Subject: Serving robots for our restaurants

We run a chain of family restaurants and want a tape-guided robot in the shape of a waitress. It should bring dishes from the kitchen to the table, wait while guests help themselves, and drive on round its loop. Children should take to her, so she must read as a figure, 1.4 to 1.8 m tall. We expect to take 150 a year.

She carries 10 kg, spread over a tray with at least 370 by 210 mm of flat floor. Its rim should be 750 to 1,000 mm high, and it must lift out for washing without tools. She should do at least 0.6 m/s laden and last an eight-hour shift. Two of our staff must be able to lift her, so 70 kg at most, empty.

Our doorways are 950 mm wide, and she must turn round within a 1.3 m circle. Floors are tiled, often wet and sometimes greasy, with door strips up to 3 mm high and ramps of 1:12. We lay magnetic tape, 30 mm wide and 1.2 mm thick, and RFID tags at the tables.

Guests leave bags, feet and elbows in the way, and she must stop for them. From 0.6 m/s on the level, a pressed stop button or a lost supply must halt her within 0.3 m, without relying on software, and she must then stay put on a ramp. Laden, she must stand a 10 degree tilt any way. One waiter must be able to push her aside when she is switched off.

We understand that your shop and suppliers cover castings, printing, rubber, machining, extrusions, springs, welding, plastics moulding and forming, sheet metal, forgings, woodwork and electronics.

## Design

**A full tray in front of a tall figure**

The hard part is the tray. I put its centre 369 mm ahead of the body axis, clear of the chest and over the skirt. A 2 mm stainless tray of this size weighs about 3 kg, so with 10 kg of dishes the moment is 13 × 9.81 × 0.369 = 47 N·m, half of it on each shoulder. That moment decides where the wheels and the battery go.

She must turn round in a narrow aisle, so I drive two wheels on one axle, 480 mm apart, and steer by their speed difference. The simplest base adds one castor in front. But I estimate the laden centre of mass at 47 mm ahead of the axle and 480 mm high. Take 10 kg at 369 mm away from 71 kg at 47 mm, and the empty robot balances about 6 mm behind the axle. She would sit back when the guests had emptied the tray. So there are four castors: the front pair at 285 mm ahead and 130 mm to each side, the rear pair at 200 mm behind and 240 mm to each side. Trailing, the front wheels touch the floor 265 mm ahead, which gives atan((265 − 47)/480) = 24 degrees forward. Sideways it is about 18 degrees with the castors swivelled inward.

The weight has to stay low. The bottom plate is 4 mm steel, 20 mm off the floor, and the 5.5 kg battery stands on it as far back as the hem allows. Two 5 mm aluminium decks on 190 mm posts carry the electrics and the figure.

Powered arms would let her hand dishes over, but the guests help themselves. Each shoulder would have to hold some 24 N·m all day for nothing, so the arms are fixed.

**Wet tile and door strips**

Four castors and two rigid drive wheels would leave the drive wheels hanging whenever the castors stand on a strip. Each drive therefore swings on a fore-and-aft pivot 180 mm inboard of its wheel, with 3.5 degrees each way, or 11 mm at the tyre. Two springs of 2.8 mm wire, with 18 coils, press it down. The rate is 81,500 × 2.8⁴/(8 × 22.2³ × 18) = 3.2 N/mm, and 28 mm of compression gives 89 N each. At the wheel that is 2 × 89 × 124/180 = 123 N. With the drive's own weight I expect 141 N. More spring would give more grip but unload the castors, which keep her upright. Half the coils, pressed half as far, would do as well on the level, but lose too much grip where the wheels hang low, at the foot of a ramp.

At a friction of 0.8 the two tyres push 226 N; on wet tile, at 0.3, 85 N. A 1:12 ramp takes 71 × 9.81/12 = 58 N, about 71 N with rolling drag. From rest, a 3 mm strip under the 63 mm front castors, which bear 257 N, takes 257 × 13.4/28.5 = 121 N. Dry, both are easy. Wet, she can climb the slope itself, but not the strip.

A 100 W servomotor gives 0.32 N·m. Through a 25:1 planetary gearbox I count on 7 N·m at the wheel, so 2 × 7/0.0635 = 220 N, just about the dry grip. The ramp needs 2.3 N·m a wheel. At 3,000 rpm the 127 mm tyre runs at 0.8 m/s. The wheel is dished so that its middle lies over the gearbox shaft, 28 mm from the face. The gearbox's own bearings, good for 500 N, then carry it without a second spindle. The tyre is nitrile rubber, for the cooking oil, vulcanised onto a turned aluminium rim.

**A skin that doesn't carry the tray**

The figure's strength is a welded steel frame. A 40 × 40 × 2 mm column rises from the top deck to a shoulder beam. Each arm has a core of 25 mm square tube down to the elbow and 20 mm tube forward. Half the tray load at 340 mm from the elbow plate gives 22 N·m on a section modulus of 725 mm³, or 30 MPa. Two 5 mm dowels in each shoulder flange carry the tray's moment, so the forearms can't sag by the play of the screw holes there.

The tray's lugs rest on the forearm cores, over four screw heads. Two keepers stop a hand on the rim from tipping it out. Lifted 3.5 mm, it clears the heads and draws forward through the hands.

Apart from the ears, the shells are 3 mm thick. The bowl is 855 mm wide but draws in to a 740 mm hem and closes over at the top, so it wouldn't come off a forming tool in one piece. Injection tools of that size make no sense for 150 a year. I have the bowl, skirt, belt, head, hat and arm shells rotationally moulded in PA6 and routed open. The bodice must close round the frame, so it is two halves, open and drafted, and formed in ABS. The hatch is formed too. The ears are printed. Plates, brackets and decks are laser-cut, then bent or tapped as needed, which takes no tools of their own; posts, pins, hubs and rims are turned.

**Seeing, and stopping without help**

A 16-point magnetic bar, 185 mm ahead of the axle, reads the tape, with a tag reader behind it. One scanner looks out 417 mm above the floor, through the gap between bowl and skirt. A second hangs under the front crossmember and sweeps 23 mm above the floor for feet and bags. A depth sensor behind the smoked visor watches the space before and above the tray. These last three look ahead, so she only drives forward.

The stop button drops the drive relay, whose break contact lays a 6.8 ohm resistor across the drivers. The motors then brake themselves, with no supply and no software. The rear castors bear 159 N, 485 mm behind the front ones, and the centre of mass is 480 mm high, so they would lift at about 159 × 485/(71 × 480) = 2.3 m/s²; the resistor is sized for 1.3. A capacitor store holds the spring brakes off until she is nearly still. Then each brake holds 0.32 × 25 = 8 N·m, more than the tyre can grip. A release button on her back lifts the brakes from the battery, so that she can be pushed even with the power switch off.

The 24 V, 24 Ah pack feeds a fuse, a breaker and the relay on a rail behind the hatch. Leads pass the decks in grommets, and the motor leads hang slack so that the drives can swing. One harness climbs the column. The back panel's leads end at a connector, with loops that let the panel come 200 mm away before it is unplugged.

**Putting her together, and getting back in**

Drives, castors, floor sensors and battery go on the bottom plate first. The middle deck comes down on the free springs, and studs in the lower posts stand through it, so the upper posts draw it down. Electrics, top deck and column follow, then bowl, skirt and belt are lowered over the column. The arms get their shells on the bench and arrive with the shoulder beam. Bodice, neck, head and hat close her up.

The hatch opens on battery, fuses and main board. Castors and drive wheels are changed from below, with the plate on blocks and no shell removed.

**Against the brief**

- Height 1,600 mm: met. Whether children take to her: to be tried with them. Width 855 mm: met. Turning circle about 1.1 m, set by the tray's front corners: met.
- Tray floor about 410 by 235 mm, rim at about 875 mm, out without tools: met. 10 kg: met on stress, with 30 MPa in the forearm cores against a yield of 235 MPa.
- Mass 61 kg: met by estimate, to be weighed.
- Speed 0.8 m/s: met on the level; ramps must be taken more slowly. If their safe speed comes out under 0.6 m/s, the brief is missed there, and the buyer must be asked.
- Tape and tags: to be tested, with both sensors 20 mm above the floor.
- Eight hours: the pack holds 25.6 × 24 = 614 Wh. At an estimated 58 W that is 10.6 h to empty, and 0.9 × 614/58 = 9.5 h with a tenth kept for the brake release. Met by estimate with a new pack; the draw is to be measured. Once the pack has aged below 8 × 58/(0.9 × 614) = 84% of its capacity, it must be replaced. A 20 Ah pack would save about 1 kg, but last only 7.9 h.
- Ramp: met dry. Wet, 85 N against 71 N is enough on the slope. At its foot the drive wheels hang about 10 mm lower and press with 111 N each, which grips 2 × 111 × 0.3 = 67 N. From rest, with the rear castors still on the level, she needs (697 − 223)/12 + 13 = 53 N: met. Springs of 9 coils, pressed 14 mm, would leave only 80 N each, and so 48 N of grip where 50 N would be needed. The longer springs take 55 mm post studs, and threads 40 mm deep in the feet of the posts. On grease she needs a friction of 71/282 = 0.25, which oily tile often doesn't give: open, and to be tested. The ramps may need a gritted surface, which is for the buyer to decide. Strip of 3 mm: met dry, missed from rest on wet tile (121 N against 85 N). She should roll over it at speed, but must not be parked against one. Since a guest may stop her there, a question to the buyer: may the strips be bevelled at 1:5? That takes 282/5 + 13 = 69 N at most.
- Stop within 0.3 m: I estimate 0.23 m from 0.6 m/s, and 0.35 m from the full 0.8; to be tested. Down a wet ramp only 85 − 58 = 27 N is left for braking, so she must go slowly there.
- Staying put on a ramp: met, even wet, with 85 N against 58 N; on grease it takes a friction of 58/282 = 0.21, so it stays open with the ramps' surface, and is to be tested. Tilt: met, 18 degrees at worst by estimate.
- Stopping for guests: to be tested on the level, and missed on ramps until a safe speed is found for them. The upper beam has 5 mm below it and 11 mm above, and the nylon skirt may sink by nearly 7 mm with damp and warmth. The low scanner takes a rising ramp for an obstacle, so a tag must shorten its field there. Tags must also slow her, ahead of ramps and on them, until she stops within that shorter field, wet and downhill too; the speed is to be tested.
- Pushing by one waiter: to be tested.
- 150 a year: met by the choice of processes. That is three a week, and one rotational mould gives several shells a day.

**Next**

The model that follows settles neither of these points; both hold up its release.

1. Find the safe ramp speed on wet tile, by trial.
2. Settle the strips and the ramps' surface with the buyer.

design.py (build123d, millimetres) builds the pieces and their assembly, and ends with product, the parts list, where each made piece names the folder of its shop programs. Its other words: bodies: what moves as one, the first standing still; joins: how the copies of a body hold; joints: a tree, each at 0 in the pose drawn; stops: copies that meet at the end of a range; couples: gears, screws, belts and cables; rolls: how it runs on the floor; springs: their two ends; cables: drawn only; order: each copy with the way it comes from, and how far; show: about six seconds of the product at work; along: threaded on before the wire is fixed; carries: the load of its use; yearly: how many are made in a year; spec: the ratings, loads, sizes and flows of such a product; drives: what moves each axis; tools: tool points with their payload; unit: two parts of one bought reducer or screw; tolerances: datums, sizes and fits that matter, by piece. Part 1 of 4:

FILE: design.py
"""Tape-guided waitress robot: two sprung drive wheels and four castors under a fixed figure that carries a tray."""

import functools
import math

from build123d import *


# ---------------------------------------------------------------- the skin
WALL = 3
GLUE_GAP, SPIGOT_CUT = 0.1, 0.8  # a shell that enters another is cut true to a shoulder, so deep, and left bare there
# Turned outlines: (radius, height, corner radius)
BOWL = [(0, 14, 0), (437, 14, 115), (415, 290, 840), (360, 421, 8), (330, 421, 6), (326, 444, 9), (250, 444, 0), (0, 452, 0)]
SKIRT = [(0, 462, 0), (333, 450, 8), (337, 428, 6), (412, 428, 32), (211, 707, 1300), (142, 910, 8), (0, 910, 0)]
HEM_D, BOWL_MOUTH_D, SKIRT_MOUTH_D, WAIST_HOLE_D = 740, 550, 640, 140
HEM_RELIEF_D, HEM_RELIEF_Y = 700, -30  # in front the hem is cut higher, so that it stays above the hem scanner's fan when the nylon swells and the tray is laden
BOWL_TOP, WAIST_Z = BOWL[5][1], SKIRT[5][1]
BOWL_CIRCLE, WAIST_CIRCLE = 590, 166
BELT_D, BELT_H, BELT_MOUTH_D = 304, 34, 200
HATCH_W, HATCH_H, HATCH_Z, HATCH_LAP, HATCH_R = 280, 290, 233, 20, 15
HATCH_SCREWS = [(s * a, z) for s in (-1, 1) for a, z in ((20.7, 146), (22.2, 320))]  # angle from the back, height
HATCH_BOSS, BOSS_SPIGOT = (16, 12), (10, 2.5)
HATCH_VENT_D, HATCH_VENTS = 8, [(a, z) for a in range(-8, 9, 2) for z in (330, 345, 360)]  # too small for a finger
SOCKET_AT, SOCKET_D = (-32, 190), 16
SILL_Z, SILL_DRAFT, SILL_R, SILL_EDGE = 412, 20, 6, 8  # under the skirt's edge the bowl's top is sunk in front, for the scanner's fan
SCANNER_Y, SCAN_Z, SCAN_FAN = -240, 417, 130  # nearer to the sill than to the skirt's edge, which sinks in use
# Sculpted bodies: (height, half width, half depth, fullness: 2 is an ellipse)
HEM_Z, SEAM_GAP, PAST_SEAM, BODICE_DRAFT = 946, 0.4, 10, 4
BODICE_FRONT = [(932, 112, 112, 2), (946, 145, 145, 2), (954, 155, 154, 2), (970, 161, 159, 2), (1000, 162, 160, 2), (1040, 164, 159, 2), (1085, 174, 150, 2.1), (1125, 188, 135, 2.4),
                (1170, 200, 115, 2.8), (1205, 207, 98, 2.9), (1228, 199, 81, 2.7), (1243, 176, 65, 2.5), (1252, 130, 48, 2.2), (1260, 24, 12, 2)]
BODICE_BACK = [(*row[:2], depth, n) for row, (depth, n) in zip(BODICE_FRONT, [(112, 2), (145, 2), (154, 2), (159, 2), (160, 2), (160, 2.1), (159, 2.4), (157, 2.7),
                                                                               (154, 3), (147, 3), (122, 2.8), (92, 2.5), (58, 2.2), (12, 2)])]
PANEL_Y = 135  # the flat of the back
NECK_Y, NECK_D, NECK_TOP = -36, 90, 1290
HEAD = [(NECK_TOP, 46, 46, 2), (1297, 63, 58, 2), (1318, 89, 74, 2.1), (1352, 111, 89, 2.2), (1398, 126, 99, 2.2), (1445, 133, 102, 2.2), (1495, 133, 102, 2.2), (1514, 132, 101, 2.2),
        (1525, 130, 99, 2.2), (1532, 124, 93, 2.2)]
HEAD_TOP = HEAD[-1][0]
HAT = [(HEAD_TOP, 124, 93, 2.2), (1534, 137, 106, 2.2), (1539, 144, 113, 2.2), (1550, 148, 117, 2.2), (1566, 149, 118, 2.2), (1583, 145, 114, 2.2), (1594, 132, 101, 2.2), (1598, 108, 77, 2.2), (1600, 50, 30, 2)]
VISOR_W, VISOR_H, VISOR_Z, VISOR_LAP, VISOR_T, VISOR_BACK = 216, 96, 1440, 7, 2.5, 50
EAR_H, EAR_W, EAR_X, EAR_WALL = 100, 70, 157, 2
PEG_D, PEG_PITCH, PEG_FROM, PEG_L = 6, 30, 126, 28
HEAD_MOUTH = (236, 112)  # under the hat
HAT_SPIGOT, HAT_PLAY, HAT_DRAFT = 12, 1, 3  # it enters that mouth
MAGNET_D, MAGNETS = 15, [(0, -73), (-45, 70), (45, 70)]
SHOULDER_X, SHOULDER_Z, SLEEVE_R, SLEEVE_FLAT, SLEEVE_LEAN = 248, 1169, 69, 45, 12
ARM_X = 268
UPPER_ARM = [(0, 904, 0), (37, 904, 6), (37, 939, 60), (49, 1020, 480), (38, 1097, 40), (38, 1145, 6), (0, 1145, 0)]
ELBOW_Y, ELBOW_Z, ELBOW_R, CUFF_L, CUFF_R = 12, 880, 52, 84, 18
FOREARM = [(0, -8, 0), (36, -8, 6), (36, 16, 10), (46, 44, 70), (43, 135, 500), (33, 222, 60), (33, 258, 6), (0, 258, 0)]
FOREARM_Y, FOREARM_L = -60, FOREARM[-1][1]
HAND_AT = Vector(ARM_X + 4, -352, ELBOW_Z)
HAND = [(-78, 12, 10, 2), (-72, 25, 20, 2), (-55, 39, 32, 2), (-28, 49, 39, 2.1), (0, 51, 41, 2.2), (30, 49, 39, 2.2), (56, 39, 31, 2.2), (73, 23, 18, 2.1), (79, 8, 6, 2)]
GRIP_H, GRIP_X, GRIP_Y = 13, 284, -312  # the slot between thumb and fingers
TRAY_W, TRAY_D, TRAY_H, TRAY_T, TRAY_TAPER, TRAY_R, TRAY_BEND, TRAY_RIM = 434, 258, 45, 2, 7, 16, 4.5, 7  # thick, since it hangs by two flat lugs
TRAY_Y, TRAY_Z, LUG_X, LUG_Y = -369, 874, 274, (-321, -428)  # TRAY_Z: under the rim
TRAY_PEG_X, TRAY_PEGS_Y, TRAY_HOLE_D = 264, (-336, -400), 12  # the lugs drop over four screw heads, with 3 of play all round
KEEPER_T, KEEPER_L, KEEPER_Y, KEEPER_REACH, KEEPER_PITCH, TRAY_LIFT = 2, 72, -360, 14, 50, 4
# The scarf's tails: (height, inner edge, outer edge, how far it stands off the chest)
TAIL = [(1132, 40, 118, 5), (1140, 24, 134, 9), (1165, 22, 124, 15), (1195, 20, 104, 16), (1220, 12, 80, 14), (1238, 6, 60, 10)]
KNOT_AT, KNOT = (0, -106, 1226), (25, 17, 25)
# Its collar: (degrees round from the front, radius, height, half thickness, half height)
COLLAR = [(8, 62, 1233, 8, 12), (35, 56, 1246, 11, 17), (62, 56, 1263, 12, 19), (90, 56, 1274, 12, 17), (120, 56, 1276, 12, 16), (150, 56, 1277, 12, 16)]

# ---------------------------------------------------------------- the chassis
CLEAR = {3: 3.4, 4: 4.5, 5: 5.5, 6: 6.6, 8: 9}  # ISO 273 medium
PITCH, TAP_DRILL = {3: 0.5, 4: 0.7, 5: 0.8, 6: 1, 8: 1.25}, {3: 2.5, 4: 3.3, 5: 4.2, 6: 5, 8: 6.8}
PLATE_D, PLATE_Z, PLATE_T = 720, 20, 4
PLATE_TOP = PLATE_Z + PLATE_T
POST_AF, POST_L, POST_THREAD, POST_FOOT_THREAD, POSTS = 13, 190, 25, 40, [(x, y) for x in (150, -150) for y in (-125, 125)]
STUD_L, STUD_IN = 55, 12  # the studs stand 10 above the middle deck while it rests on the free springs, so that the upper posts draw it down
DECK_T, DECK_W, DECK_Y, DECK_TAIL, TOP_DECK_D, TOP_DECK_FRONT = 5, 400, (-150, 160), (176, 295), 450, -205  # the tail, for the main board: its width and its end
DECK_WINDOWS = [((44, -72), (64, 44)), ((41, 20), (28, 110)), ((38, 232), (52, 90))]  # on each side: middle, size
DECK_Z = PLATE_TOP + POST_L
DECK_TOP = DECK_Z + DECK_T
TOP_Z = DECK_TOP + POST_L
TOP_TOP = TOP_Z + DECK_T
LIGHTENING_D, LIGHTENING = 80, [(130, 0), (-130, 0), (0, -125), (0, 170)]
BRACKET_T, BRACKET_W, BRACKET_SCREWS, BRACKET_STEP = 5, 30, (192, 212), 238
BRACKET_ANGLES = range(0, 360, 60)
GROMMET_D, GROMMET_BORE, LEAD_HOLE_D, LEAD_BORE = 36, 28, 18, 14  # a four-pole plug passes the smaller
DECK_GROMMETS, TOP_GROMMET, WAIST_GROMMET = [(0, 0), (0, 70), (0, -120)], (0, 95), (0, 46)
FRONT_CASTOR, REAR_CASTOR = (130, -285), (240, 200)  # as far out as they can swivel inside the hem; the front pair stands well forward, against the tray's moment
CASTORS = [(s * x, y) for x, y in (FRONT_CASTOR, REAR_CASTOR) for s in (1, -1)]
CASTOR_D, CASTOR_W, CASTOR_H, CASTOR_TRAIL, CASTOR_HOLES, CASTOR_PLATE_T, CASTOR_WELL = 63, 22, 85, 20, (46, 46), 2.5, 112
BRIDGE_T, BRIDGE_W, BRIDGE_SPAN, BRIDGE_FOOT, BRIDGE_HOLES = 3, 62, 116, 31, (160, 32)
BRIDGE_H = CASTOR_H - PLATE_TOP
# One crossmember carries both front castors and the hem scanner
CROSS_SPAN, CROSS_W, CROSS_Y, CROSS_HOLES, CROSS_FRONT, CROSS_FRONT_W, CROSS_RIB_H, CROSS_WINDOW, CROSS_WINDOW_X = 376, 52, -259, (420, 32), -322, 324, 20, (50, 50), 65
PLATE_FRONT = -250  # between the front castors
FOOT_HOLE_D = 5.2  # for M4, with room for the scatter of four bends
GUARD_T, GUARD_X, GUARD_W, GUARD_SPAN, GUARD_H, GUARD_FOOT, GUARD_HOLES = 2, 241, 60, 150, 120, 22, (178, 36)
RIM_WELL, RIM_WELL_X = (204, 140), 212  # so long that the wheel slides off its hub and drops out
BATTERY, BATTERY_Y, PACK_SOCKET, PACK_PLUG = (228, 150, 118), 255, (44, 40, 20), (36, 48, 16)  # as far back as the hem will pass over it
PAN_T, PAN_H, PAN_PLAY, PAN_HOLES, PAN_WINDOW, MAT_T = 2, 28, 3, (140, 100), (110, 110), 4
BATTERY_Z = PLATE_TOP + PAN_T + MAT_T
STRAP_W, STRAP_T, STRAP_X = 25, 1.5, 122
TRACK_SENSOR, TRACK_Y, READER, READER_Y, SENSOR_Z = (180, 30, 25), -185, (90, 50, 25), -113, PLATE_Z
CARRIER_T, CARRIER_W, CARRIER_Y, CARRIER_SPAN, CARRIER_FOOT, CARRIER_HOLES = 2, 60, -145, 150, 22, (178, 36)
SENSOR_SCREW_PITCH, TRACK_LEAD_X, READER_LEAD_X = 40, 70, 38
SCANNER, SCANNER_BASE, SCANNER_HEAD_D, SCANNER_EYE, SCANNER_HOLES, SCANNER_THREAD = (50, 50, 70), 35, 44, 47, (40, 40), 6  # its fan lies SCANNER_EYE above its foot
HANGER_T, HANGER_W, HANGER_SCREWS = 3, 56, [(s * 16, -188) for s in (1, -1)]
SCANNER_Z = SCAN_Z - SCANNER_EYE
HEM_SCANNER_H, HEM_SCANNER_BASE, HEM_SCANNER_Y, HEM_STANDOFF = 40, 20, -295, 30  # it hangs head down; its fan of 135 degrees lies 8 above its cap, 23 above the floor
HEM_SCANNER_Z = CASTOR_H - HEM_STANDOFF

# ---------------------------------------------------------------- a wheel drive, along x
TRACK, WHEEL_D, RIM_W, RIM_D, RIM_BORE, TYRE_R = 480, 127, 40, 103, 95, 4
LIP_D, LIP_W = 109, 3  # the rim's two lips centre it in the tyre's mould, and keep the tyre on
AXLE_Z = WHEEL_D / 2
RATIO = 25
FRAME, PILOT_D, PILOT_H, FACE_CIRCLE = 60, 50, 3, 70  # 60 mm servo and gearbox face
GEARBOX_X, GEARBOX_L, MOTOR_L, MOTOR_FLANGE, BRAKE_L, ENCODER_L = 212, 82, 62, 7, 32, 20
SHAFT_D, SHAFT_L, KEY_W, KEY_L, KEY_X, KEYWAY_TO = 14, 35, 5, 20, 23, 9.3  # key and keyway to DIN 6885
HUB_FROM, HUB_FLANGE_AT = 5, 32  # from the gearbox's face
HUB_D, HUB_FLANGE, HUB_FLANGE_D, HUB_CIRCLE, WEB_T, WEB_BORE, END_WASHER = 28, 8, 56, 42, 8, 25, (22, 3)
CLAMP_AT = (3.5, 11, -GEARBOX_L + 12)  # the screw of the gearbox's input collar
SWING_T, SWING_Z, SWING_W, SWING_FROM, SWING_LOW, CHEEK_Y, CHEEK_W, CHEEK_LOW = 4, 110, 76, 38, 26, 44, 44, 46
PIVOT_X, PIVOT_D, PIVOT_AF, PIVOT_HEAD, PIVOT_THREAD, TRAVEL = 60, 12, 17, 6, 8, 3.5
BUSH_D, BUSH_L, BUSH_FLANGE_D, BUSH_FLANGE = 18, 8, 24, 3  # ISO 2795
END_PLAY, PIVOT_PLAY = 0.5, 0.2  # a pin may lean 1.4 degrees in its short bush, which is more than a bent cheek strays
BUSH_GRIP, KEY_GRIP, BUFFER_BORE = 0.04, 0.02, 7.5  # the bush is s7 in H7; the buffers are stretched over the stem
SUPPORT_Y = CHEEK_Y + SWING_T + END_PLAY + BUSH_FLANGE
SUPPORT_T, SUPPORT_W, SUPPORT_TOP, SUPPORT_HOLES = 6, 50, 82, (26, 48)
PIVOT_L, PIVOT_HOLE_D = BUSH_FLANGE + SUPPORT_T + 2 * END_PLAY, PIVOT_THREAD + 0.1
# Each spring gives 89 N, and each drive wheel bears 141 N; the rest of the weight holds the castors down
SPRING_X, SPRING_Y, SPRING_D, SPRING_WIRE, SPRING_COILS, SPRING_FREE, WING_W, WING_Y = 184, 58, 25, 2.8, 18, 128, 36, 76
SPRING_L = DECK_Z - SWING_Z - SWING_T
ROD_BODY, STEM_L, STEM_THREAD, ROD_SLOT = 89, 42, 18, (16, 9)
ROD_SOCKET_AF, ROD_SOCKET, ROD_PILOT_D, ROD_PILOT = 4, 5, 4.1, 7  # for a key to ISO 2936, in the stem's end
BUFFER_D, BUFFER_T, DROOP_Z = 16, 3, 99

# ---------------------------------------------------------------- the figure's frame
COLUMN, TUBE_WALL, TUBE_R = 40, 2, 4
FOOT, FOOT_T, FOOT_HOLES, SCALLOP_D, SCALLOP_CIRCLE = 124, 8, 100, 70, 150
CAP, CAP_T, CAP_HOLES = 84, 6, 62
WAIST_PLATE_D, WAIST_PLATE_T, WAIST_WINDOWS, WAIST_WINDOW_D = 186, 4, 114, 56
BEAM_L, FLANGE, FLANGE_T, FLANGE_HOLES = 260, 76, 6, 54
DOWEL_D, DOWELS = 5, [(0, 29), (0, -29)]  # ISO 2338
COLUMN_Z, COLUMN_TOP = TOP_TOP + FOOT_T, SHOULDER_Z - COLUMN / 2 - 2 * CAP_T
CORE, FORE_CORE, FORE_CORE_R, CORNER, CORNER_R, VENT_D = 25, 20, 3, 30, 2, 3
STUB_X = BEAM_L / 2 + 2 * FLANGE_T
FORE_Z, FORE_END, FORE_BEVEL = TRAY_Z - FORE_CORE / 2, -410, 45  # FORE_END: on the tube's axis
BLOCK_Z, ELBOW_PLATE_Z, ELBOW_PLATE_T, ELBOW_SCREWS_Z = (850, 915), (851, 903), 16, (865, 895)
FORE_FROM = -CORE / 2 - ELBOW_PLATE_T
NECK_PLATE_T, NECK_POST_D, HEAD_PLATE_D, HEAD_PLATE_T, HEAD_HOLES = 5, 25, 83, 5, (44, 26)
HEAD_CLAMP_D, HEAD_CLAMP_T, NECK_WAY_D = 80, 5, 26
NECK_Z = SHOULDER_Z + COLUMN / 2 + NECK_PLATE_T
CHEST_T, CHEST_BOLTS_Z = 3, (1000, 1100)
PAD, PAD_T = (24, 130), 8
CHEST_FRONT = COLUMN / 2 + PAD_T
CHEST_Y = CHEST_FRONT + CHEST_T
PILLARS, PILLAR_AF = [(s * x, z) for x, z in ((62, 985), (108, 1115)) for s in (1, -1)], 10
BOSS_D, BOSS_PILOT, BOSS_DEPTH, LOWER_BOSS, UPPER_BOSS = 20, 3.3, 18, (70, 1012), (70, 1105)
SCREEN, SCREEN_HOLE, SCREEN_Z, SCREEN_SCREWS = (190, 124), (164, 100), 1136, (176, 110)  # 7 inch
BUTTONS_Z, STOP_X, STOP_D, POWER_D, WAVE_X, WAVE_D = 1042, -54, 22, 19, 54, 18  # 22.3 hole to IEC 60947-5-1
RELEASE_AT, RELEASE_D = (42, 1005), 16  # the button that lifts the brakes
SPEAKER_Z, SPEAKER_D, GRILLE_D, GRILLE_RINGS = 990, 50, 3, ((0, 1), (8, 6), (16, 12))
CONNECTOR, CONNECTOR_Z = (44, 36, 24), 1050  # it parts the bodice's back from the harness
EYE_BOARD, EYE_HOLES, EYE_PITCH, EYE_RING_D, EYE_STANDOFF = (150, 66), (48, 54), 92, 42, 15
EYE_BRACKET_T, EYE_BRACKET_W, EYE_BRACKET_Y = 3, 56, -28
EYE_BRACKET_Z = NECK_TOP + WALL + HEAD_CLAMP_T
# The depth sensor hangs between the eyes, under the bracket's brow, and looks through the visor from 5 to 55 degrees below level: the tray's front rim lies at 57
BROW_Z, BROW_L, BROW_DIP = 1512, 70, 30
DEPTH_SENSOR, DEPTH_SCREWS, DEPTH_THREAD, LENS_D = (40, 24, 18), 28, 7, 8
BAFFLE_T, BAFFLE_Y, BAFFLE_H = 3, -96, 30

# ---------------------------------------------------------------- the middle deck's electrics
BOARD_T, BOARD_R, MAIN_BOARD, MAIN_Y, MAIN_HOLES, MAIN_STANDOFF = 1.6, 3, (160, 100), 240, [(x, y) for x in (-75, 75) for y in (-45, 45)] + [(0, -33), (0, 33)], 10
MAIN_Z = DECK_TOP + MAIN_STANDOFF
# The main board's plugs: (x, y, series). Supply and power switch are on JST VH (0.33 to 0.83 mm2, insulation to 3), the rest of 24 V on JST XH (to 0.33 mm2), and 5 V on JST PH (to 0.22 mm2)
# Plugs of one series and size have the same pin-out, so that none can harm another's load
PLUGS = {"supply": (58, 43, "VH"), "relay": (42, 43, "XH"), "charge": (28, 43, "PH"), "left driver": (12, 43, "XH"), "right driver": (-12, 43, "XH"), "voice": (-30, 43, "PH"), "radio": (-47, 43, "PH"),
         "power": (73, 28, "VH"), "stop": (73, 6, "XH"), "screen": (73, -14, "XH"), "depth sensor": (73, -30, "XH"), "release": (-73, -29, "XH"), "wave": (-73, 10, "PH"), "eyes": (-73, -10, "PH"),
         "track": (56, -43, "XH"), "reader": (37, -43, "XH"), "scanner": (18, -43, "XH"), "hem scanner": (-18, -43, "XH"), "left brake": (-36, -43, "XH"), "right brake": (-50, -43, "XH")}
DRIVER, DRIVER_X, DRIVER_Y, DRIVER_HOLES = (76, 118, 34), 100, 18, (46, 108)
VOICE, VOICE_AT, RADIO, RADIO_AT, BOX_LUG = (50, 36, 18), (-122, -76), (44, 30, 16), (-80, -124), 7
RESISTOR, RESISTOR_AT, RESISTOR_HOLES, RESISTOR_TAGS = (50, 16, 16), (130, -85), (39.7, 21.4), 66  # 50 W, aluminium clad
RAIL_Y, RAIL_L, RAIL_SCREWS = 138, 270, 254  # 35 x 7.5 top-hat rail to EN 60715
# What sits on the rail: (x, width, height)
RAIL_PARTS = {"Fuse holder": (-110, 18, 58), "Breaker": (-80, 18, 66), "Plus terminal": (-43, 26, 40), "Branch fuse holder": (-17, 18, 58), "Inrush limiter": (15, 36, 60), "Drive relay": (58, 36, 60),
              "Minus terminal": (96, 26, 40)}
RAIL_PART_L, RAIL_POLE = 80, 32


# ---------------------------------------------------------------- shared features
ON_FLOOR = (Align.CENTER, Align.CENTER, Align.MIN)
HANGING = (Align.CENTER, Align.CENTER, Align.MAX)


def grid(dx, dy):
    return [(x * dx / 2, y * dy / 2) for x in (1, -1) for y in (1, -1)]


def circle(d, count, start=0):
    return [(d / 2 * math.cos(a), d / 2 * math.sin(a)) for a in (math.radians(start + 360 * k / count) for k in range(count))]


def outline(corners, inset=0):
    """The half section of a turned body with rounded corners, or of the room inside its wall."""
    (_, z0, _), (r1, z1, _), *_, (r2, z2, _), (_, z3, _) = corners
    past = 4 * WALL
    with BuildSketch() as section:
        Polygon((-past, z0 - (z1 - z0) * past / r1), *[c[:2] for c in corners[1:-1]], (-past, z3 - (z2 - z3) * past / r2), align=None)
        for r, z, radius in corners:
            if radius:
                fillet(section.vertices().sort_by_distance((r, z, 0))[0], radius)
        if inset:
            offset(amount=-inset)
        split(bisect_by=Plane.YZ)
    return Plane.XZ * section.sketch


def stepped(*corners):
    """The half section of a turned piece, from (diameter, z) pairs."""
    with BuildSketch(Plane.XZ) as section:
        Polygon(*[(d / 2, z) for d, z in corners], align=None)
    return section.sketch


def tapped(d, depth):
    """The room of a blind tapped hole below z = 0; the drill goes three pitches deeper."""
    end = -depth - 3 * PITCH[d]
    return revolve(stepped((0, 0), (d, 0), (d, -depth), (TAP_DRILL[d], -depth), (TAP_DRILL[d], end), (0, end - 0.3 * TAP_DRILL[d])), Axis.Z, mode=Mode.PRIVATE)


def folded(plane, thickness, *corners):
    """The section of bent sheet along its middle line, with inside radii of one thickness."""
    with BuildSketch(plane) as section:
        with BuildLine():
            FilletPolyline(*corners, radius=1.5 * thickness)
        trace(line_width=thickness)
    return section.sketch


def hat_section(span, height, foot, t):
    """A bridge on two feet; span and height are inside."""
    x = (span + t) / 2
    return folded(Plane.XZ, t, (-span / 2 - foot, t / 2), (-x, t / 2), (-x, height + t / 2), (x, height + t / 2), (x, t / 2), (span / 2 + foot, t / 2))


def box_section(size, radius, plane=Plane.XY):
    with BuildSketch(plane) as section:
        RectangleRounded(size, size, radius)
        RectangleRounded(size - 2 * TUBE_WALL, size - 2 * TUBE_WALL, radius - TUBE_WALL, mode=Mode.SUBTRACT)
    return section.sketch


def evenly(rows, count):
    """Rows at even steps, on curves that pass through the given ones and never overshoot them."""
    steps = [math.hypot(b[0] - a[0], max(abs(b[1] - a[1]), abs(b[2] - a[2]))) for a, b in zip(rows, rows[1:])]
    rates = [[(v - u) / h for u, v in zip(a, b)] for a, b, h in zip(rows, rows[1:], steps)]
    slopes = [rates[0], *([2 * p * q / (p + q) if p * q > 0 else 0 for p, q in zip(a, b)] for a, b in zip(rates, rates[1:])), rates[-1]]
    out = []
    for i in range(count):
        s, k = i * sum(steps) / (count - 1), 0
        while k < len(steps) - 1 and s > steps[k]:
            s, k = s - steps[k], k + 1
        t, h = s / steps[k], steps[k]
        out.append([(1 + 2 * t) * (1 - t) ** 2 * a + t * (1 - t) ** 2 * h * p + t * t * (3 - 2 * t) * b + t * t * (t - 1) * h * q for a, b, p, q in zip(rows[k], rows[k + 1], slopes[k], slopes[k + 1])])
    return out


def inside(rows, wall):
    """The rows of the surface that lies one wall further in."""
    out = []
    for k, (z, a, b, n) in enumerate(rows):
        before, after = rows[max(k - 1, 0)], rows[min(k + 1, len(rows) - 1)]
        leans = [math.atan2(after[i] - before[i], after[0] - before[0]) for i in (1, 2)]
        rise = wall * math.sin(max(leans, key=abs) if abs(sum(leans)) > math.pi / 2 else sum(leans) / 2)
        rise = {0: wall, len(rows) - 1: -wall}.get(k, rise)
        out.append((z + rise, *(size - (wall - rise * math.sin(lean)) / math.cos(lean) for size, lean in zip((a, b), leans)), n))
    return out


def oval(z, a, b, n, turns):
    reach = [(abs(math.cos(t)) ** n + abs(math.sin(t)) ** n) ** (-1 / n) for t in turns]
    return [Vector(a * r * math.cos(t), b * r * math.sin(t), z) for t, r in zip(turns, reach)]


def sculpted(rows, wall=0, count=28):
    """A smooth upright body through its rows, or the room inside its wall."""
    turns = [math.pi / 2 + k * math.pi / 12 for k in range(24)]
    return Solid.make_loft([Wire(Edge.make_spline(oval(*row, turns), periodic=True, parameters=list(range(25)))) for row in inside(evenly(rows, count), wall)])


@functools.cache
def bodice_body(side, wall=0):
    """The front (-1) or back (1) of the bodice, or the room inside it. It runs on past the seam, with draft."""
    rows = inside(evenly([(z, a, b + PAST_SEAM, n) for z, a, b, n in (BODICE_BACK if side > 0 else BODICE_FRONT)], 36), wall)
    sections = []
    for k, row in enumerate(rows):
        before, after = rows[max(k - 1, 0)], rows[min(k + 1, len(rows) - 1)]
        lean = math.tan(math.radians(BODICE_DRAFT)) * min(math.hypot(1, (after[1] - before[1]) / (after[0] - before[0])), 5) / row[1]
        points = [Vector(p.X * (1 - lean * (p.Y * (1 - p.Y / row[2]) - PAST_SEAM)), side * (p.Y - PAST_SEAM), p.Z) for p in oval(*row, [i * math.pi / 16 for i in range(17)])]
        sections.append(Wire([Edge.make_spline(points, parameters=list(range(17))), Edge.make_line(points[-1], points[0])]))
    return Solid.make_loft(sections)


def chest(x, z, wall=0):
    """The point of the bodice's front, or of its inside, at x and z, and the way it faces."""
    return min(bodice_body(-1, wall).find_intersection_points(Axis((x, -300, z), (0, 1, 0))), key=lambda hit: hit[0].Y)


def on_bowl(angle, z, out=0):
    """A place on the bowl, so many degrees round from the back; its z points outward."""
    skin = outline(BOWL).wire()
    edge, point = max(((e, p) for e in skin.edges() for p in e.intersect(Plane.XY.offset(z)) or []), key=lambda hit: hit[1].X)
    along = edge.tangent_at(Vector(point))
    lean = math.degrees(math.atan(-along.X / along.Z))
    return Rot(0, 0, angle) * Pos(0, point.X, z) * Rot(lean - 90, 0, 0) * Pos(0, 0, out)


# ---------------------------------------------------------------- skirts
def hatch_outline(more):
    with BuildSketch(Plane.XZ) as opening:
        with Locations((0, HATCH_Z)):
            RectangleRounded(HATCH_W + 2 * more, HATCH_H + 2 * more, HATCH_R + more / 2)
    return opening.sketch


def sill_room(wall):
    """What the scanner's fan takes out of the bowl's top"""
    half, reach = math.radians(SCAN_FAN / 2), BOWL[1][0]
    apex = SCANNER_Y + (SILL_R + wall * math.tan(math.radians(45 - SILL_DRAFT / 2))) / math.sin(half)
    with BuildPart() as room:
        with BuildSketch(Plane.XY.offset(SILL_Z - wall)) as fan:
            Polygon((0, apex), *[(s * reach * math.sin(half), apex - reach * math.cos(half)) for s in (-1, 1)], align=None)
            fillet(fan.vertices().sort_by(Axis.Y)[-1], SCANNER_HEAD_D / 2 + wall)
        extrude(amount=SCANNER[2], taper=-SILL_DRAFT)
        fillet(room.faces().sort_by(Axis.Z)[0].edges().sort_by(Axis.Y)[1:], SILL_R + wall)
    return room.part


def bowl_body(wall=0):
    with BuildPart() as body:
        turned, sill = revolve(outline(BOWL, wall), Axis.Z), sill_room(wall)
        add(sill, mode=Mode.SUBTRACT)
        fillet(new_edges(turned, sill, combined=body.part), SILL_EDGE - wall)
    return body.part


BOWL_HOLE_D = CLEAR[8]  # for M5, with room for the nylon to swell


def make_bowl():
    with BuildPart() as bowl:
        add(bowl_body())
        add(bowl_body(WALL), mode=Mode.SUBTRACT)
        Cylinder(HEM_D / 2, 100, mode=Mode.SUBTRACT)
        with Locations((0, HEM_RELIEF_Y)):
            Cylinder(HEM_RELIEF_D / 2, 100, mode=Mode.SUBTRACT)
        with Locations((0, 0, BOWL_TOP)):
            Cylinder(BOWL_MOUTH_D / 2, 100, mode=Mode.SUBTRACT)
            with Locations(*circle(BOWL_CIRCLE, len(BRACKET_ANGLES), BRACKET_ANGLES[0])):
                Hole(BOWL_HOLE_D / 2, 2 * WALL)
        extrude(hatch_outline(0), amount=-500, mode=Mode.SUBTRACT)
        with Locations(*[on_bowl(*at) for at in HATCH_SCREWS]):
            Hole(BOSS_SPIGOT[0] / 2, 2 * WALL)
        with Locations(on_bowl(*SOCKET_AT)):
            Hole(SOCKET_D / 2 + 0.15, 2 * WALL)
    return bowl.part


def make_hatch():
    """The service door over battery, main board, fuses and breaker"""
    with BuildPart() as hatch:
        revolve(outline(BOWL, -WALL), Axis.Z)
        revolve(outline(BOWL), Axis.Z, mode=Mode.SUBTRACT)
        extrude(hatch_outline(HATCH_LAP), amount=-500, mode=Mode.INTERSECT)
        with Locations(*[on_bowl(*at) for at in HATCH_VENTS]):
            Hole(HATCH_VENT_D / 2, 2 * WALL)
        with Locations(*[on_bowl(*at) for at in HATCH_SCREWS]):
            Hole(CLEAR[6] / 2, 2 * WALL)
    return hatch.part


def make_hatch_boss():
    """For a screw of the hatch. Its spigot is bonded in the bowl's wall from inside, and its shoulder takes the pull"""
    with BuildPart() as piece:
        Cylinder(HATCH_BOSS[0] / 2, HATCH_BOSS[1], align=ON_FLOOR)
        Cylinder(BOSS_SPIGOT[0] / 2 - GLUE_GAP, BOSS_SPIGOT[1], align=HANGING)
        Hole(BOSS_PILOT / 2)
    return piece.part


def make_skirt():
    with BuildPart() as skirt:
        revolve(outline(SKIRT), Axis.Z)
        revolve(outline(SKIRT, WALL), Axis.Z, mode=Mode.SUBTRACT)
        with Locations((0, 0, SKIRT[0][1])):
            Cylinder(SKIRT_MOUTH_D / 2, 30, mode=Mode.SUBTRACT)
        with Locations((0, 0, WAIST_Z)):
            Hole(WAIST_HOLE_D / 2, 2 * WALL)
            with Locations(*circle(WAIST_CIRCLE, 4, 45)):
                Hole(CLEAR[6] / 2, 2 * WALL)
    return skirt.part


BELT = [(0, 0, 0), (BELT_D / 2, 0, BELT_H / 2 - 1), (BELT_D / 2, BELT_H, BELT_H / 2 - 1), (0, BELT_H, 0)]


def make_belt():
    with BuildPart() as belt:
        revolve(outline(BELT), Axis.Z)
        revolve(outline(BELT, WALL), Axis.Z, mode=Mode.SUBTRACT)
        with Locations((0, 0, BELT_H)):
            Hole(BELT_MOUTH_D / 2, 2 * WALL)
        Hole(WAIST_HOLE_D / 2, 2 * WALL)
        with Locations(*circle(WAIST_CIRCLE, 4, 45)):
            Hole(CLEAR[5] / 2, 2 * WALL)
    return belt.part


# ---------------------------------------------------------------- bodice, head and hat
NOTCH_H, NOTCH_DEPTH = CORE + 3, CORE / 2 + 1.5  # round the shoulder stubs
PANEL = Plane((0, PANEL_Y, 0), x_dir=(-1, 0, 0), z_dir=(0, 1, 0))  # seen from behind
GRILLE = [(x, SPEAKER_Z + z) for r, count in GRILLE_RINGS for x, z in circle(2 * r, count)]
PANEL_HOLES = [((-STOP_X, BUTTONS_Z), STOP_D + 0.3), ((0, BUTTONS_Z), POWER_D + 0.3), ((-WAVE_X, BUTTONS_Z), WAVE_D + 0.3), ((-RELEASE_AT[0], RELEASE_AT[1]), RELEASE_D + 0.3),
               *[(at, CLEAR[5]) for at in PILLARS], *[((x, SCREEN_Z + z), CLEAR[3]) for x, z in grid(*SCREEN_SCREWS)], *[(at, GRILLE_D) for at in GRILLE]]


def bodice_room(side):
    with BuildPart() as room:
        add(bodice_body(side, WALL))
        if side > 0:
            split(bisect_by=PANEL.offset(-WALL), keep=Keep.BOTTOM)
    return room.part


def bodice_half(side):
    with BuildPart() as half:
        add(bodice_body(side))
        if side > 0:
            split(bisect_by=PANEL, keep=Keep.BOTTOM)
        split(bisect_by=Plane((0, side * SEAM_GAP / 2, 0), z_dir=(0, side, 0)))
        split(bisect_by=Plane.XY.offset(HEM_Z))
        add(bodice_room(side), mode=Mode.SUBTRACT)
        with Locations((0, NECK_Y, NECK_Z)):
            Cylinder(NECK_D / 2 + 1, 100, align=ON_FLOOR, mode=Mode.SUBTRACT)
        with Locations((0, 0, SHOULDER_Z)):
            Box(2 * SHOULDER_X, 2 * NOTCH_DEPTH, NOTCH_H, mode=Mode.SUBTRACT)
    return half.part


def make_bodice_front():
    return bodice_half(-1)


def make_bodice_back():
    with BuildPart() as back:
        add(bodice_half(1))
        with BuildSketch(PANEL):
            with Locations((0, SCREEN_Z)):
                RectangleRounded(*SCREEN_HOLE, 6)
            for at, d in PANEL_HOLES:
                with Locations(at):
                    Circle(d / 2)
        extrude(amount=-2 * WALL, mode=Mode.SUBTRACT)
    return back.part


def boss_seat(x, z):
    """Length and slant of a boss that reaches from the chest plate to the bodice's front."""
    point, normal = chest(x, z, WALL)
    return round(CHEST_FRONT - point.Y - 0.6, 1), round(normal.get_angle(Vector(0, -1, 0)))


def boss(x, z):
    """A rod bonded inside the bodice"""
    length, slant = boss_seat(x, z)
    with BuildPart() as rod:
        Cylinder(BOSS_D / 2, length + BOSS_D, align=ON_FLOOR)
        split(bisect_by=Plane(Pos(0, 0, length) * Rot(0, slant, 0)), keep=Keep.BOTTOM)
        Hole(BOSS_PILOT / 2, BOSS_DEPTH)
    return rod.part


def make_lower_boss():
    return boss(*LOWER_BOSS)


def make_upper_boss():
    return boss(*UPPER_BOSS)


def boss_place(x, z):
    normal = chest(x, z, WALL)[1]
    return Plane((x, CHEST_FRONT, z), x_dir=(normal.X, 0, normal.Z), z_dir=(0, -1, 0)).location


def make_neck():
    """A sleeve that is shut in between neck plate and head; it lifts off, so that the bodice can open."""
    with BuildPart() as neck:
        Cylinder(NECK_D / 2, NECK_TOP - NECK_Z - 0.5, align=ON_FLOOR)
        Hole(NECK_D / 2 - WALL)
    return neck.part


@functools.cache
def head_body(wall=0):
    return sculpted(HEAD, wall, 36)


PEGS_Z = (VISOR_Z - PEG_PITCH / 2, VISOR_Z + PEG_PITCH / 2)


def make_head():
    with BuildPart() as head:
        add(head_body())
        add(head_body(WALL), mode=Mode.SUBTRACT)
        with BuildSketch(Plane.XZ):
            with Locations((0, VISOR_Z)):
                SlotOverall(VISOR_W, VISOR_H)
        extrude(amount=150, mode=Mode.SUBTRACT)
        with BuildSketch(Plane.XY.offset(HEAD_TOP)):
            SlotOverall(*HEAD_MOUTH)
            with Locations(*MAGNETS):
                Circle(MAGNET_D / 2 + 0.05)
        extrude(amount=2 * WALL, both=True, mode=Mode.SUBTRACT)
        with Locations((0, 0, NECK_TOP)):
            Hole(NECK_WAY_D / 2, 2 * WALL)
            with Locations(*grid(*HEAD_HOLES)):
                Hole(CLEAR[5] / 2, 2 * WALL)
        with Locations(Plane.YZ), Locations(*[(0, z) for z in PEGS_Z]):
            Hole(PEG_D / 2 + GLUE_GAP, EAR_X)
    return head.part


def make_visor():
    """A smoked pane, bonded behind the window."""
    with BuildPart() as visor:
        add(head_body(WALL + 0.2))
        with Locations((0, -VISOR_BACK, VISOR_Z)):
            Box(2 * EAR_X, 100, VISOR_H + 2 * VISOR_LAP, align=(Align.CENTER, Align.MAX, Align.CENTER), mode=Mode.INTERSECT)
        add(head_body(WALL + 0.2 + VISOR_T), mode=Mode.SUBTRACT)
    return visor.part


def ear_body(wall=0):
    """An upright pod, half sunk in the head."""
    centre = (EAR_X - EAR_W / 2, 0, VISOR_Z)
    with BuildPart() as body:
        with BuildSketch(Plane(centre, x_dir=(-1, 0, 0), z_dir=(0, 1, 0))):
            Ellipse(EAR_W / 2 - wall, EAR_H / 2 - wall)
            split(bisect_by=Plane.YZ)
        revolve(axis=Axis(centre, (0, 0, 1)))
    return body.part


def make_ear():
    with BuildPart() as ear:
        add(ear_body())
        add(ear_body(EAR_WALL), mode=Mode.SUBTRACT)
        add(head_body(-0.15), mode=Mode.SUBTRACT)
        with BuildSketch(Plane.YZ.offset(PEG_FROM)):
            with Locations(*[(0, z) for z in PEGS_Z]):
                Circle(PEG_D / 2)
        extrude(amount=PEG_L)
    return ear.part


def hat_body(wall=0):
    with BuildPart() as body:
        with BuildSketch(Plane.XY.offset(HEAD_TOP + wall)):
            SlotOverall(*[size - 2 * (HAT_PLAY + wall) for size in HEAD_MOUTH])
        extrude(amount=-HAT_SPIGOT, taper=HAT_DRAFT)
        fillet(body.faces().sort_by(Axis.Z)[0].edges(), 6 - wall)
        add(sculpted(HAT, wall))
        if wall:
            fillet(body.faces().filter_by(Plane.XY).sort_by(Axis.Z)[1].inner_wires()[0].edges(), wall)
    return body.part


def make_hat():
    with BuildPart() as hat:
        add(hat_body())
        add(hat_body(WALL), mode=Mode.SUBTRACT)
        with Locations((0, 0, HEAD_TOP - HAT_SPIGOT)):
            Hole(LEAD_HOLE_D / 2, 2 * WALL)  # the mould's vent
        with Locations(*[(*at, HEAD_TOP) for at in MAGNETS]):
            Hole(MAGNET_D / 2 + 0.05, 2 * WALL)
    return hat.part


def tail_section(z, inner, outer, puff):
    """Across one of the scarf's tails: its back lies on the chest, its front falls in two folds."""
    xs = [inner + (outer - inner) * k / 6 for k in range(7)]
    back = [Vector(x, chest(x, z)[0].Y - 1.2, z) for x in xs]
    front = [p - Vector(0, puff * fold, 0) for p, fold in zip(back, (0.25, 0.9, 1, 0.55, 0.95, 0.85, 0.25))]
    order = list(range(7))
    return Wire([Edge.make_spline(back, parameters=order), Edge.make_line(back[-1], front[-1]), Edge.make_spline(front[::-1], parameters=order), Edge.make_line(front[0], back[0])])


def make_scarf():
    """A satin scarf: collar, knot and two tails. Its print is left off"""
    with BuildPart() as scarf:
        for turn, radius, z, thick, high in COLLAR + [(360 - row[0], *row[1:]) for row in COLLAR[::-1]]:
            with BuildSketch(Plane(Pos(0, NECK_Y, z) * Rot(0, 0, turn - 90) * Pos(radius, 0, 0) * Rot(90, 0, 0))):
                Ellipse(thick, high)
        loft()
        with Locations(Pos(KNOT_AT) * Rot(-35, 0, 0)):
            add(sculpted([(-KNOT[2], 8, 5, 2), (-0.7 * KNOT[2], 0.7 * KNOT[0], 0.7 * KNOT[1], 2), (0, *KNOT[:2], 2.4), (0.7 * KNOT[2], 0.8 * KNOT[0], 0.8 * KNOT[1], 2), (KNOT[2], 9, 6, 2)], count=9))
        tail = Solid.make_loft([tail_section(*row) for row in TAIL])
        add([tail, tail.mirror(Plane.YZ)])
    return scarf.part


# ---------------------------------------------------------------- arms and tray
def sleeve_body(wall=0):
    """A ball with a flat that leans against the bodice."""
    with BuildPart() as ball:
        Sphere(SLEEVE_R - wall)
        split(bisect_by=Plane.XY.offset(wall - SLEEVE_FLAT))
        fillet(ball.faces().sort_by(Axis.Z)[0].edges(), 6 - wall)
    return ball.part.rotate(Axis.Y, 90 + SLEEVE_LEAN)


# The ends that are cut true: (diameter, shoulder, end)
ARM_SPIGOTS = [(2 * (UPPER_ARM[-2][0] - SPIGOT_CUT), 1102, UPPER_ARM[-1][1]), (2 * (UPPER_ARM[1][0] - SPIGOT_CUT), ELBOW_Z + ELBOW_R, UPPER_ARM[0][1])]
FOREARM_SPIGOTS = [(2 * (FOREARM[1][0] - SPIGOT_CUT), FOREARM_Y - ELBOW_Y + CUFF_L, 0), (2 * (FOREARM[-2][0] - SPIGOT_CUT), FOREARM[-3][1], FOREARM_L)]
SLEEVE_HOLE_D, ELBOW_HOLE_D, CUFF_HOLE_D, WRIST_HOLE_D = (d + 2 * GLUE_GAP for d, _, _ in ARM_SPIGOTS + FOREARM_SPIGOTS)
SLEEVE_SLOT, SLOT_R, SLOT_X = CORNER + 4, 6, -12
CORE_HOLE = CORE + 2
CORE_HOLE_X = GLUE_GAP + (CORE - CORE_HOLE) / 2  # the arm is bonded to the core's outer face


def make_sleeve():
    with BuildPart() as sleeve:
        add(sleeve_body())
        add(sleeve_body(WALL), mode=Mode.SUBTRACT)
        with Locations((ARM_X - SHOULDER_X, 0, 0)):
            Cylinder(SLEEVE_HOLE_D / 2, SLEEVE_R, align=HANGING, mode=Mode.SUBTRACT)
        with BuildSketch(Plane.YZ.offset(SLOT_X)):  # the slot under the arm lets it slide over the core
            with Locations((0, SLEEVE_SLOT / 2)):
                RectangleRounded(SLEEVE_SLOT, 100, SLOT_R, align=(Align.CENTER, Align.MAX))
        extrude(amount=-SLEEVE_R, mode=Mode.SUBTRACT)
    return sleeve.part


def spigot_cuts(spigots):
    return [stepped((d, shoulder), (d + 2 * WALL, shoulder), (d + 2 * WALL, end), (d, end)).face() for d, shoulder, end in spigots]


def make_upper_arm():
    with BuildPart() as arm:
        revolve(outline(UPPER_ARM), Axis.Z)
        revolve(outline(UPPER_ARM, WALL), Axis.Z, mode=Mode.SUBTRACT)
        revolve(spigot_cuts(ARM_SPIGOTS), Axis.Z, mode=Mode.SUBTRACT)
        with BuildSketch():
            with Locations((CORE_HOLE_X, 0)):
                RectangleRounded(CORE_HOLE, CORE_HOLE, TUBE_R)
        extrude(amount=SHOULDER_Z, mode=Mode.SUBTRACT)
    return arm.part


KEY_HOLES, KEY_HOLE_D = [(0, z - ELBOW_Z) for z in ELBOW_SCREWS_Z], 11  # ways for the elbow's screws, from behind
WRIST_SEAT = FORE_CORE + 2
WRIST_SEAT_AT = (0, FORE_Z - ELBOW_Z + GLUE_GAP + (FORE_CORE - WRIST_SEAT) / 2)  # the forearm lies on the core, and glue fills the play at the other three sides


def elbow_body(wall=0):
    """A ball that runs forward into a cuff, along z."""
    with BuildPart() as ball:
        Sphere(ELBOW_R - wall, arc_size2=0, align=HANGING)
        Cylinder(ELBOW_R - wall, CUFF_L - wall, align=ON_FLOOR)
        fillet(ball.faces().sort_by(Axis.Z)[-1].edges(), CUFF_R - wall)
    return ball.part


def make_elbow():
    with BuildPart() as elbow:
        add(elbow_body())
        add(elbow_body(WALL), mode=Mode.SUBTRACT)
        with Locations((0, 0, CUFF_L)):
            Hole(CUFF_HOLE_D / 2, CUFF_R)
        with BuildSketch(Plane.XZ):
            with Locations((0, ELBOW_Y)):
                Circle(ELBOW_HOLE_D / 2)
        extrude(amount=-ELBOW_R, mode=Mode.SUBTRACT)
        with Locations(*KEY_HOLES):
            Cylinder(KEY_HOLE_D / 2, ELBOW_R, align=HANGING, mode=Mode.SUBTRACT)
    return elbow.part


def make_forearm():
    """Its end wall bears on the core, so that a push on the hand doesn't load the elbow's shell"""
    with BuildPart() as arm:
        revolve(outline(FOREARM), Axis.Z)
        revolve(outline(FOREARM, WALL), Axis.Z, mode=Mode.SUBTRACT)
        split(bisect_by=Plane.XY)
        revolve(spigot_cuts(FOREARM_SPIGOTS), Axis.Z, mode=Mode.SUBTRACT)
        with BuildSketch():
            with Locations(WRIST_SEAT_AT):
                RectangleRounded(WRIST_SEAT, WRIST_SEAT, FORE_CORE_R)
        extrude(amount=FOREARM_L, mode=Mode.SUBTRACT)
    return arm.part


GRIP_AT = (GRIP_X - HAND_AT.X, TRAY_Z - 0.5 + GRIP_H / 2 - HAND_AT.Z, HAND_AT.Y - GRIP_Y)
DRAIN_D = 6  # at the hand's lowest point


def make_left_hand():
    """A mitten that points along z; y is up."""
    with BuildPart() as hand:
        add(sculpted(HAND, count=20))
        add(sculpted(HAND, WALL, 20), mode=Mode.SUBTRACT)
        with Locations((ARM_X - HAND_AT.X, 0, 0)):
            Cylinder(WRIST_HOLE_D / 2, 100, align=HANGING, mode=Mode.SUBTRACT)
        with BuildSketch(Plane.YZ.offset(GRIP_AT[0])):
            with Locations((GRIP_AT[1], GRIP_AT[2] + 75)):
                SlotOverall(150, GRIP_H, rotation=90)
        extrude(amount=-100, mode=Mode.SUBTRACT)
        with BuildSketch(Plane.XZ):
            Circle(DRAIN_D / 2)
        extrude(amount=50, mode=Mode.SUBTRACT)
    return hand.part


def make_right_hand():
    with BuildPart() as hand:
        add(make_left_hand())
        mirror(about=Plane.YZ, mode=Mode.REPLACE)
    return hand.part


def tray_form(grow, top):
    """The pan with a wide flat above it: its outside (grow 0), or the punch that fills it (grow -TRAY_T)."""
    side = grow / math.cos(math.radians(TRAY_TAPER)) - grow * math.tan(math.radians(TRAY_TAPER))
    with BuildPart() as form:
        with BuildSketch(Plane.XY.offset(-grow)):
            RectangleRounded(TRAY_W + 2 * side, TRAY_D + 2 * side, TRAY_R + side)
        extrude(amount=-TRAY_H + TRAY_T, taper=TRAY_TAPER)
        fillet(form.faces().sort_by(Axis.Z)[0].edges(), TRAY_BEND + TRAY_T + grow)
        with Locations((0, 0, -grow)):
            Box(2 * LUG_X + 120, TRAY_D + 200, top + grow, align=ON_FLOOR)
        fillet(form.faces().filter_by(Plane.XY).sort_by(Axis.Z)[1].inner_wires()[0].edges(), TRAY_BEND - grow)
    return form.part


TRAY_HOLES = [(s * TRAY_PEG_X, y - TRAY_Y) for s in (1, -1) for y in TRAY_PEGS_Y]


def make_tray():
    """It rests on the forearm cores. For washing it is lifted off its pegs and drawn forward out of the hands."""
    x, y = TRAY_W / 2 + TRAY_RIM, TRAY_D / 2 + TRAY_RIM
    rear, front = (at - TRAY_Y for at in LUG_Y)
    half = [(x, -y), (x + 2, -y + 28), (LUG_X, front), (LUG_X, rear), (x, rear), (x, y)]
    with BuildPart() as tray:
        add(tray_form(0, 10))
        add(tray_form(-TRAY_T, 20), mode=Mode.SUBTRACT)
        with BuildSketch() as rim:
            Polygon(*half, *[(-u, v) for u, v in half[::-1]], align=None)
            fillet([v for v in rim.vertices() if abs(v.Y) > y - 1], TRAY_R + 2)
            fillet([v for v in rim.vertices() if abs(v.Y) < y - 24], 5)
            with Locations(*TRAY_HOLES):
                Circle(TRAY_HOLE_D / 2, mode=Mode.SUBTRACT)
        extrude(amount=TRAY_H + 5, both=True, mode=Mode.INTERSECT)
    return tray.part


KEEPER_H = FORE_CORE / 2 + TRAY_T + TRAY_LIFT


def make_tray_keeper():
    """An angle on the core's outer face, at x = 0. It reaches over the lug, so that a hand on the rim can't tip the tray out"""
    t = KEEPER_T
    with BuildPart() as keeper:
        extrude(folded(Plane.XZ, t, (t / 2, 2 - FORE_CORE / 2), (t / 2, KEEPER_H + t / 2), (-KEEPER_REACH, KEEPER_H + t / 2)), KEEPER_L / 2, both=True)
        fillet(keeper.edges().filter_by(Axis.Z).group_by(Axis.X)[0], 4)
        with Locations(Plane.YZ), Locations((KEEPER_PITCH / 2, 0), (-KEEPER_PITCH / 2, 0)):
            Hole(CLEAR[4] / 2, 2 * t)
    return keeper.part


# ---------------------------------------------------------------- plates, decks and posts
def castor_place(x, y):
    """A rear castor's swivel axis on the floor; its x runs along the bridge, which lies along the plate's edge."""
    return Pos(x, y, 0) * Rot(0, 0, -math.degrees(math.atan2(x, y)))


SIDES = [Rot(0, 0, 0), Rot(0, 0, 180)]  # left, right
BRIDGES = [castor_place(*at) for at in CASTORS[2:]]
CASTOR_PLACES = [Pos(*at) for at in CASTORS[:2]] + BRIDGES
GUARDS = [side * Pos(GUARD_X, 0, 0) * Rot(0, 0, 90) for side in SIDES]
CARRIER = Pos(0, CARRIER_Y, 0) * Rot(0, 0, 90)
# Where the bottom plate is tapped or pierced
BRIDGE_SPOTS = [place * Pos(*at) for place in BRIDGES for at in grid(*BRIDGE_HOLES)]
CROSS_SPOTS = [Pos(x, CROSS_Y + y) for x, y in grid(*CROSS_HOLES)]
GUARD_SPOTS = [place * Pos(*at) for place in GUARDS for at in grid(*GUARD_HOLES)]
CARRIER_SPOTS = [CARRIER * Pos(*at) for at in grid(*CARRIER_HOLES)]
PAN_SPOTS = [Pos(x, BATTERY_Y + y) for x, y in grid(*PAN_HOLES)]
SUPPORT_SPOTS = [side * Pos(PIVOT_X + x, y) for side in SIDES for x, y in grid(*SUPPORT_HOLES)]

def make_bottom_plate():
    with BuildPart() as plate:
        with BuildSketch() as shape:
            Circle(PLATE_D / 2)
            for x, y in CASTORS[2:]:
                SlotCenterPoint((2 * x, 2 * y), (x, y), CASTOR_WELL, mode=Mode.SUBTRACT)
            for x, y in CASTORS[:2]:
                SlotCenterPoint((x, 2 * y), (x, y), CASTOR_WELL, mode=Mode.SUBTRACT)
            with Locations((0, PLATE_FRONT)):
                Rectangle(2 * FRONT_CASTOR[0], PLATE_D, align=(Align.CENTER, Align.MAX), mode=Mode.SUBTRACT)
            fillet([v for v in shape.vertices() if abs(v.Y - PLATE_FRONT) < 0.01 or abs(math.hypot(v.X, v.Y) - PLATE_D / 2) < 0.01 and abs(v.Y) > 1], 3)
            with Locations(*[side * Pos(RIM_WELL_X, 0) for side in SIDES]):
                RectangleRounded(*RIM_WELL, 10, mode=Mode.SUBTRACT)
            with Locations((0, TRACK_Y)):
                RectangleRounded(TRACK_SENSOR[0] + 30, TRACK_SENSOR[1] + 26, 10, mode=Mode.SUBTRACT)
            with Locations((0, READER_Y)):
                RectangleRounded(READER[0] + 30, READER[1] + 20, 10, mode=Mode.SUBTRACT)
            with Locations((STRAP_X, BATTERY_Y), (-STRAP_X, BATTERY_Y)):
                SlotOverall(STRAP_W + 8, 6, rotation=90, mode=Mode.SUBTRACT)
        extrude(amount=PLATE_T)
        with Locations(*BRIDGE_SPOTS, *CROSS_SPOTS, *GUARD_SPOTS, *CARRIER_SPOTS, *PAN_SPOTS):
            Hole(4 / 2)
        with Locations(*POSTS):
            Hole(CLEAR[8] / 2)
        with Locations(*SUPPORT_SPOTS):
            Hole(CLEAR[6] / 2)
    return plate.part


SPRING_SPOTS = [side * Pos(SPRING_X, s * SPRING_Y) for side in SIDES for s in (1, -1)]
DRIVER_SPOTS = [Pos(s * DRIVER_X + x, DRIVER_Y + y) for s in (1, -1) for x, y in grid(*DRIVER_HOLES)]
RAIL_SPOTS = [Pos(s * RAIL_SCREWS / 2, RAIL_Y) for s in (1, -1)]
MAIN_SPOTS = [Pos(x, MAIN_Y + y) for x, y in MAIN_HOLES]
BOX_SPOTS = [Pos(x + s * (size[0] + BOX_LUG) / 2, y) for (x, y), size in ((VOICE_AT, VOICE), (RADIO_AT, RADIO)) for s in (1, -1)]
RESISTOR_LUGS = grid(*RESISTOR_HOLES)[1:3]
BOX_SPOTS += [Pos(*RESISTOR_AT) * Pos(*at) for at in RESISTOR_LUGS]


def make_middle_deck():
    with BuildPart() as deck:
        with BuildSketch():
            with Locations((0, sum(DECK_Y) / 2)):
                RectangleRounded(DECK_W, DECK_Y[1] - DECK_Y[0], 30)
            RectangleRounded(*DECK_TAIL, 10, align=(Align.CENTER, Align.MIN))
            with Locations(*DECK_GROMMETS):
                Circle(GROMMET_D / 2, mode=Mode.SUBTRACT)
            for (x, y), size in DECK_WINDOWS:
                with Locations((x, y), (-x, y)):
                    RectangleRounded(*size, 8, mode=Mode.SUBTRACT)
        extrude(amount=DECK_T)
        with Locations(*POSTS, *SPRING_SPOTS):
            Hole(CLEAR[8] / 2)
        with Locations(*DRIVER_SPOTS, *RAIL_SPOTS):
            Hole(5 / 2)
        with Locations(*MAIN_SPOTS, *BOX_SPOTS):
            Hole(3 / 2)
    return deck.part


BRACKET_SPOTS = [Rot(0, 0, a) * Pos(x, 0) for a in BRACKET_ANGLES for x in BRACKET_SCREWS]


def make_top_deck():
    with BuildPart() as deck:
        with BuildSketch():
            Circle(TOP_DECK_D / 2)
            with Locations((0, TOP_DECK_FRONT)):
                Rectangle(TOP_DECK_D, TOP_DECK_D, align=(Align.CENTER, Align.MAX), mode=Mode.SUBTRACT)
            with Locations(*LIGHTENING):
                Circle(LIGHTENING_D / 2, mode=Mode.SUBTRACT)
            with Locations(TOP_GROMMET):
                Circle(GROMMET_D / 2, mode=Mode.SUBTRACT)
        extrude(amount=DECK_T)
        with Locations(*POSTS, *grid(FOOT_HOLES, FOOT_HOLES)):
            Hole(CLEAR[8] / 2)
        with Locations(*BRACKET_SPOTS, *HANGER_SCREWS):
            Hole(5 / 2)
    return deck.part


SCANNER_SPOTS = [Pos(x, SCANNER_Y + y) for x, y in grid(*SCANNER_HOLES)]


def make_scanner_bracket():
    """It hangs under the top deck's front edge, and holds the scanner's fan in the gap between bowl and skirt."""
    t = HANGER_T
    high, low, y = TOP_Z - t / 2, SCANNER_Z - t / 2, TOP_DECK_FRONT - 1.5 * t
    with BuildPart() as bracket:
        extrude(folded(Plane.YZ, t, (HANGER_SCREWS[0][1] + 12, high), (y, high), (y, low), (SCANNER_Y - SCANNER[1] / 2 - 2, low)), HANGER_W / 2, both=True)
        with Locations(*HANGER_SCREWS):
            Hole(CLEAR[5] / 2, TOP_Z)
        with Locations(*SCANNER_SPOTS):
            Hole(CLEAR[3] / 2, TOP_Z)
    return bracket.part


def hex_pillar(across, length, thread, depth, foot_depth=None):
    with BuildPart() as pillar:
        with BuildSketch():
            RegularPolygon(across / 2, 6, major_radius=False)
        extrude(amount=length)
        for end, deep in ((Rot(180, 0, 0), foot_depth or depth), (Pos(0, 0, length), depth)):
            with Locations(end):
                add(tapped(thread, deep), mode=Mode.SUBTRACT)
    return pillar.part


def make_post():
    """The thread in its foot is deep, for the long stud that draws the middle deck down."""
    return hex_pillar(POST_AF, POST_L, 8, POST_THREAD, POST_FOOT_THREAD)


PILLAR_L, PILLAR_THREAD = PANEL_Y - WALL - CHEST_Y, 12


def make_panel_pillar():
    return hex_pillar(PILLAR_AF, PILLAR_L, 5, PILLAR_THREAD)


def make_bowl_bracket():
    """A strip that is cranked up at 45 degrees."""
    t, rise = BRACKET_T, BOWL_TOP - WALL - TOP_TOP
    with BuildPart() as bracket:
        extrude(folded(Plane.XZ, t, (BRACKET_SCREWS[0] - 12, t / 2), (BRACKET_STEP, t / 2), (BRACKET_STEP + rise - t, rise - t / 2), (BOWL_CIRCLE / 2 + 15, rise - t / 2)), BRACKET_W / 2, both=True)
        with Locations(*[(x, 0) for x in BRACKET_SCREWS]):
            Hole(CLEAR[6] / 2)
        with Locations((BOWL_CIRCLE / 2, 0)):
            Hole(5 / 2)
    return bracket.part


def bridge(span, height, foot, t, width, foot_holes, top_holes=(), top_d=0):
    with BuildPart() as piece:
        extrude(hat_section(span, height, foot, t), width / 2, both=True)
        ends = piece.edges().filter_by(Axis.Z).group_by(Axis.X)
        fillet(ends[0] + ends[-1], 4)
        with Locations(*grid(*foot_holes)):
            Hole(FOOT_HOLE_D / 2)
        if top_holes:
            with Locations(*top_holes):
                Hole(top_d / 2)
    return piece.part


def make_castor_bridge():
    """It is tapped, so that the castor is changed from below."""
    return bridge(BRIDGE_SPAN, BRIDGE_H, BRIDGE_FOOT, BRIDGE_T, BRIDGE_W, BRIDGE_HOLES, grid(*CASTOR_HOLES), 5)


CASTOR_SPOTS = [place * Pos(*at) for place in CASTOR_PLACES for at in grid(*CASTOR_HOLES)]
HEM_SCANNER_SPOTS = [Pos(x, HEM_SCANNER_Y + y) for x, y in grid(*SCANNER_HOLES)]
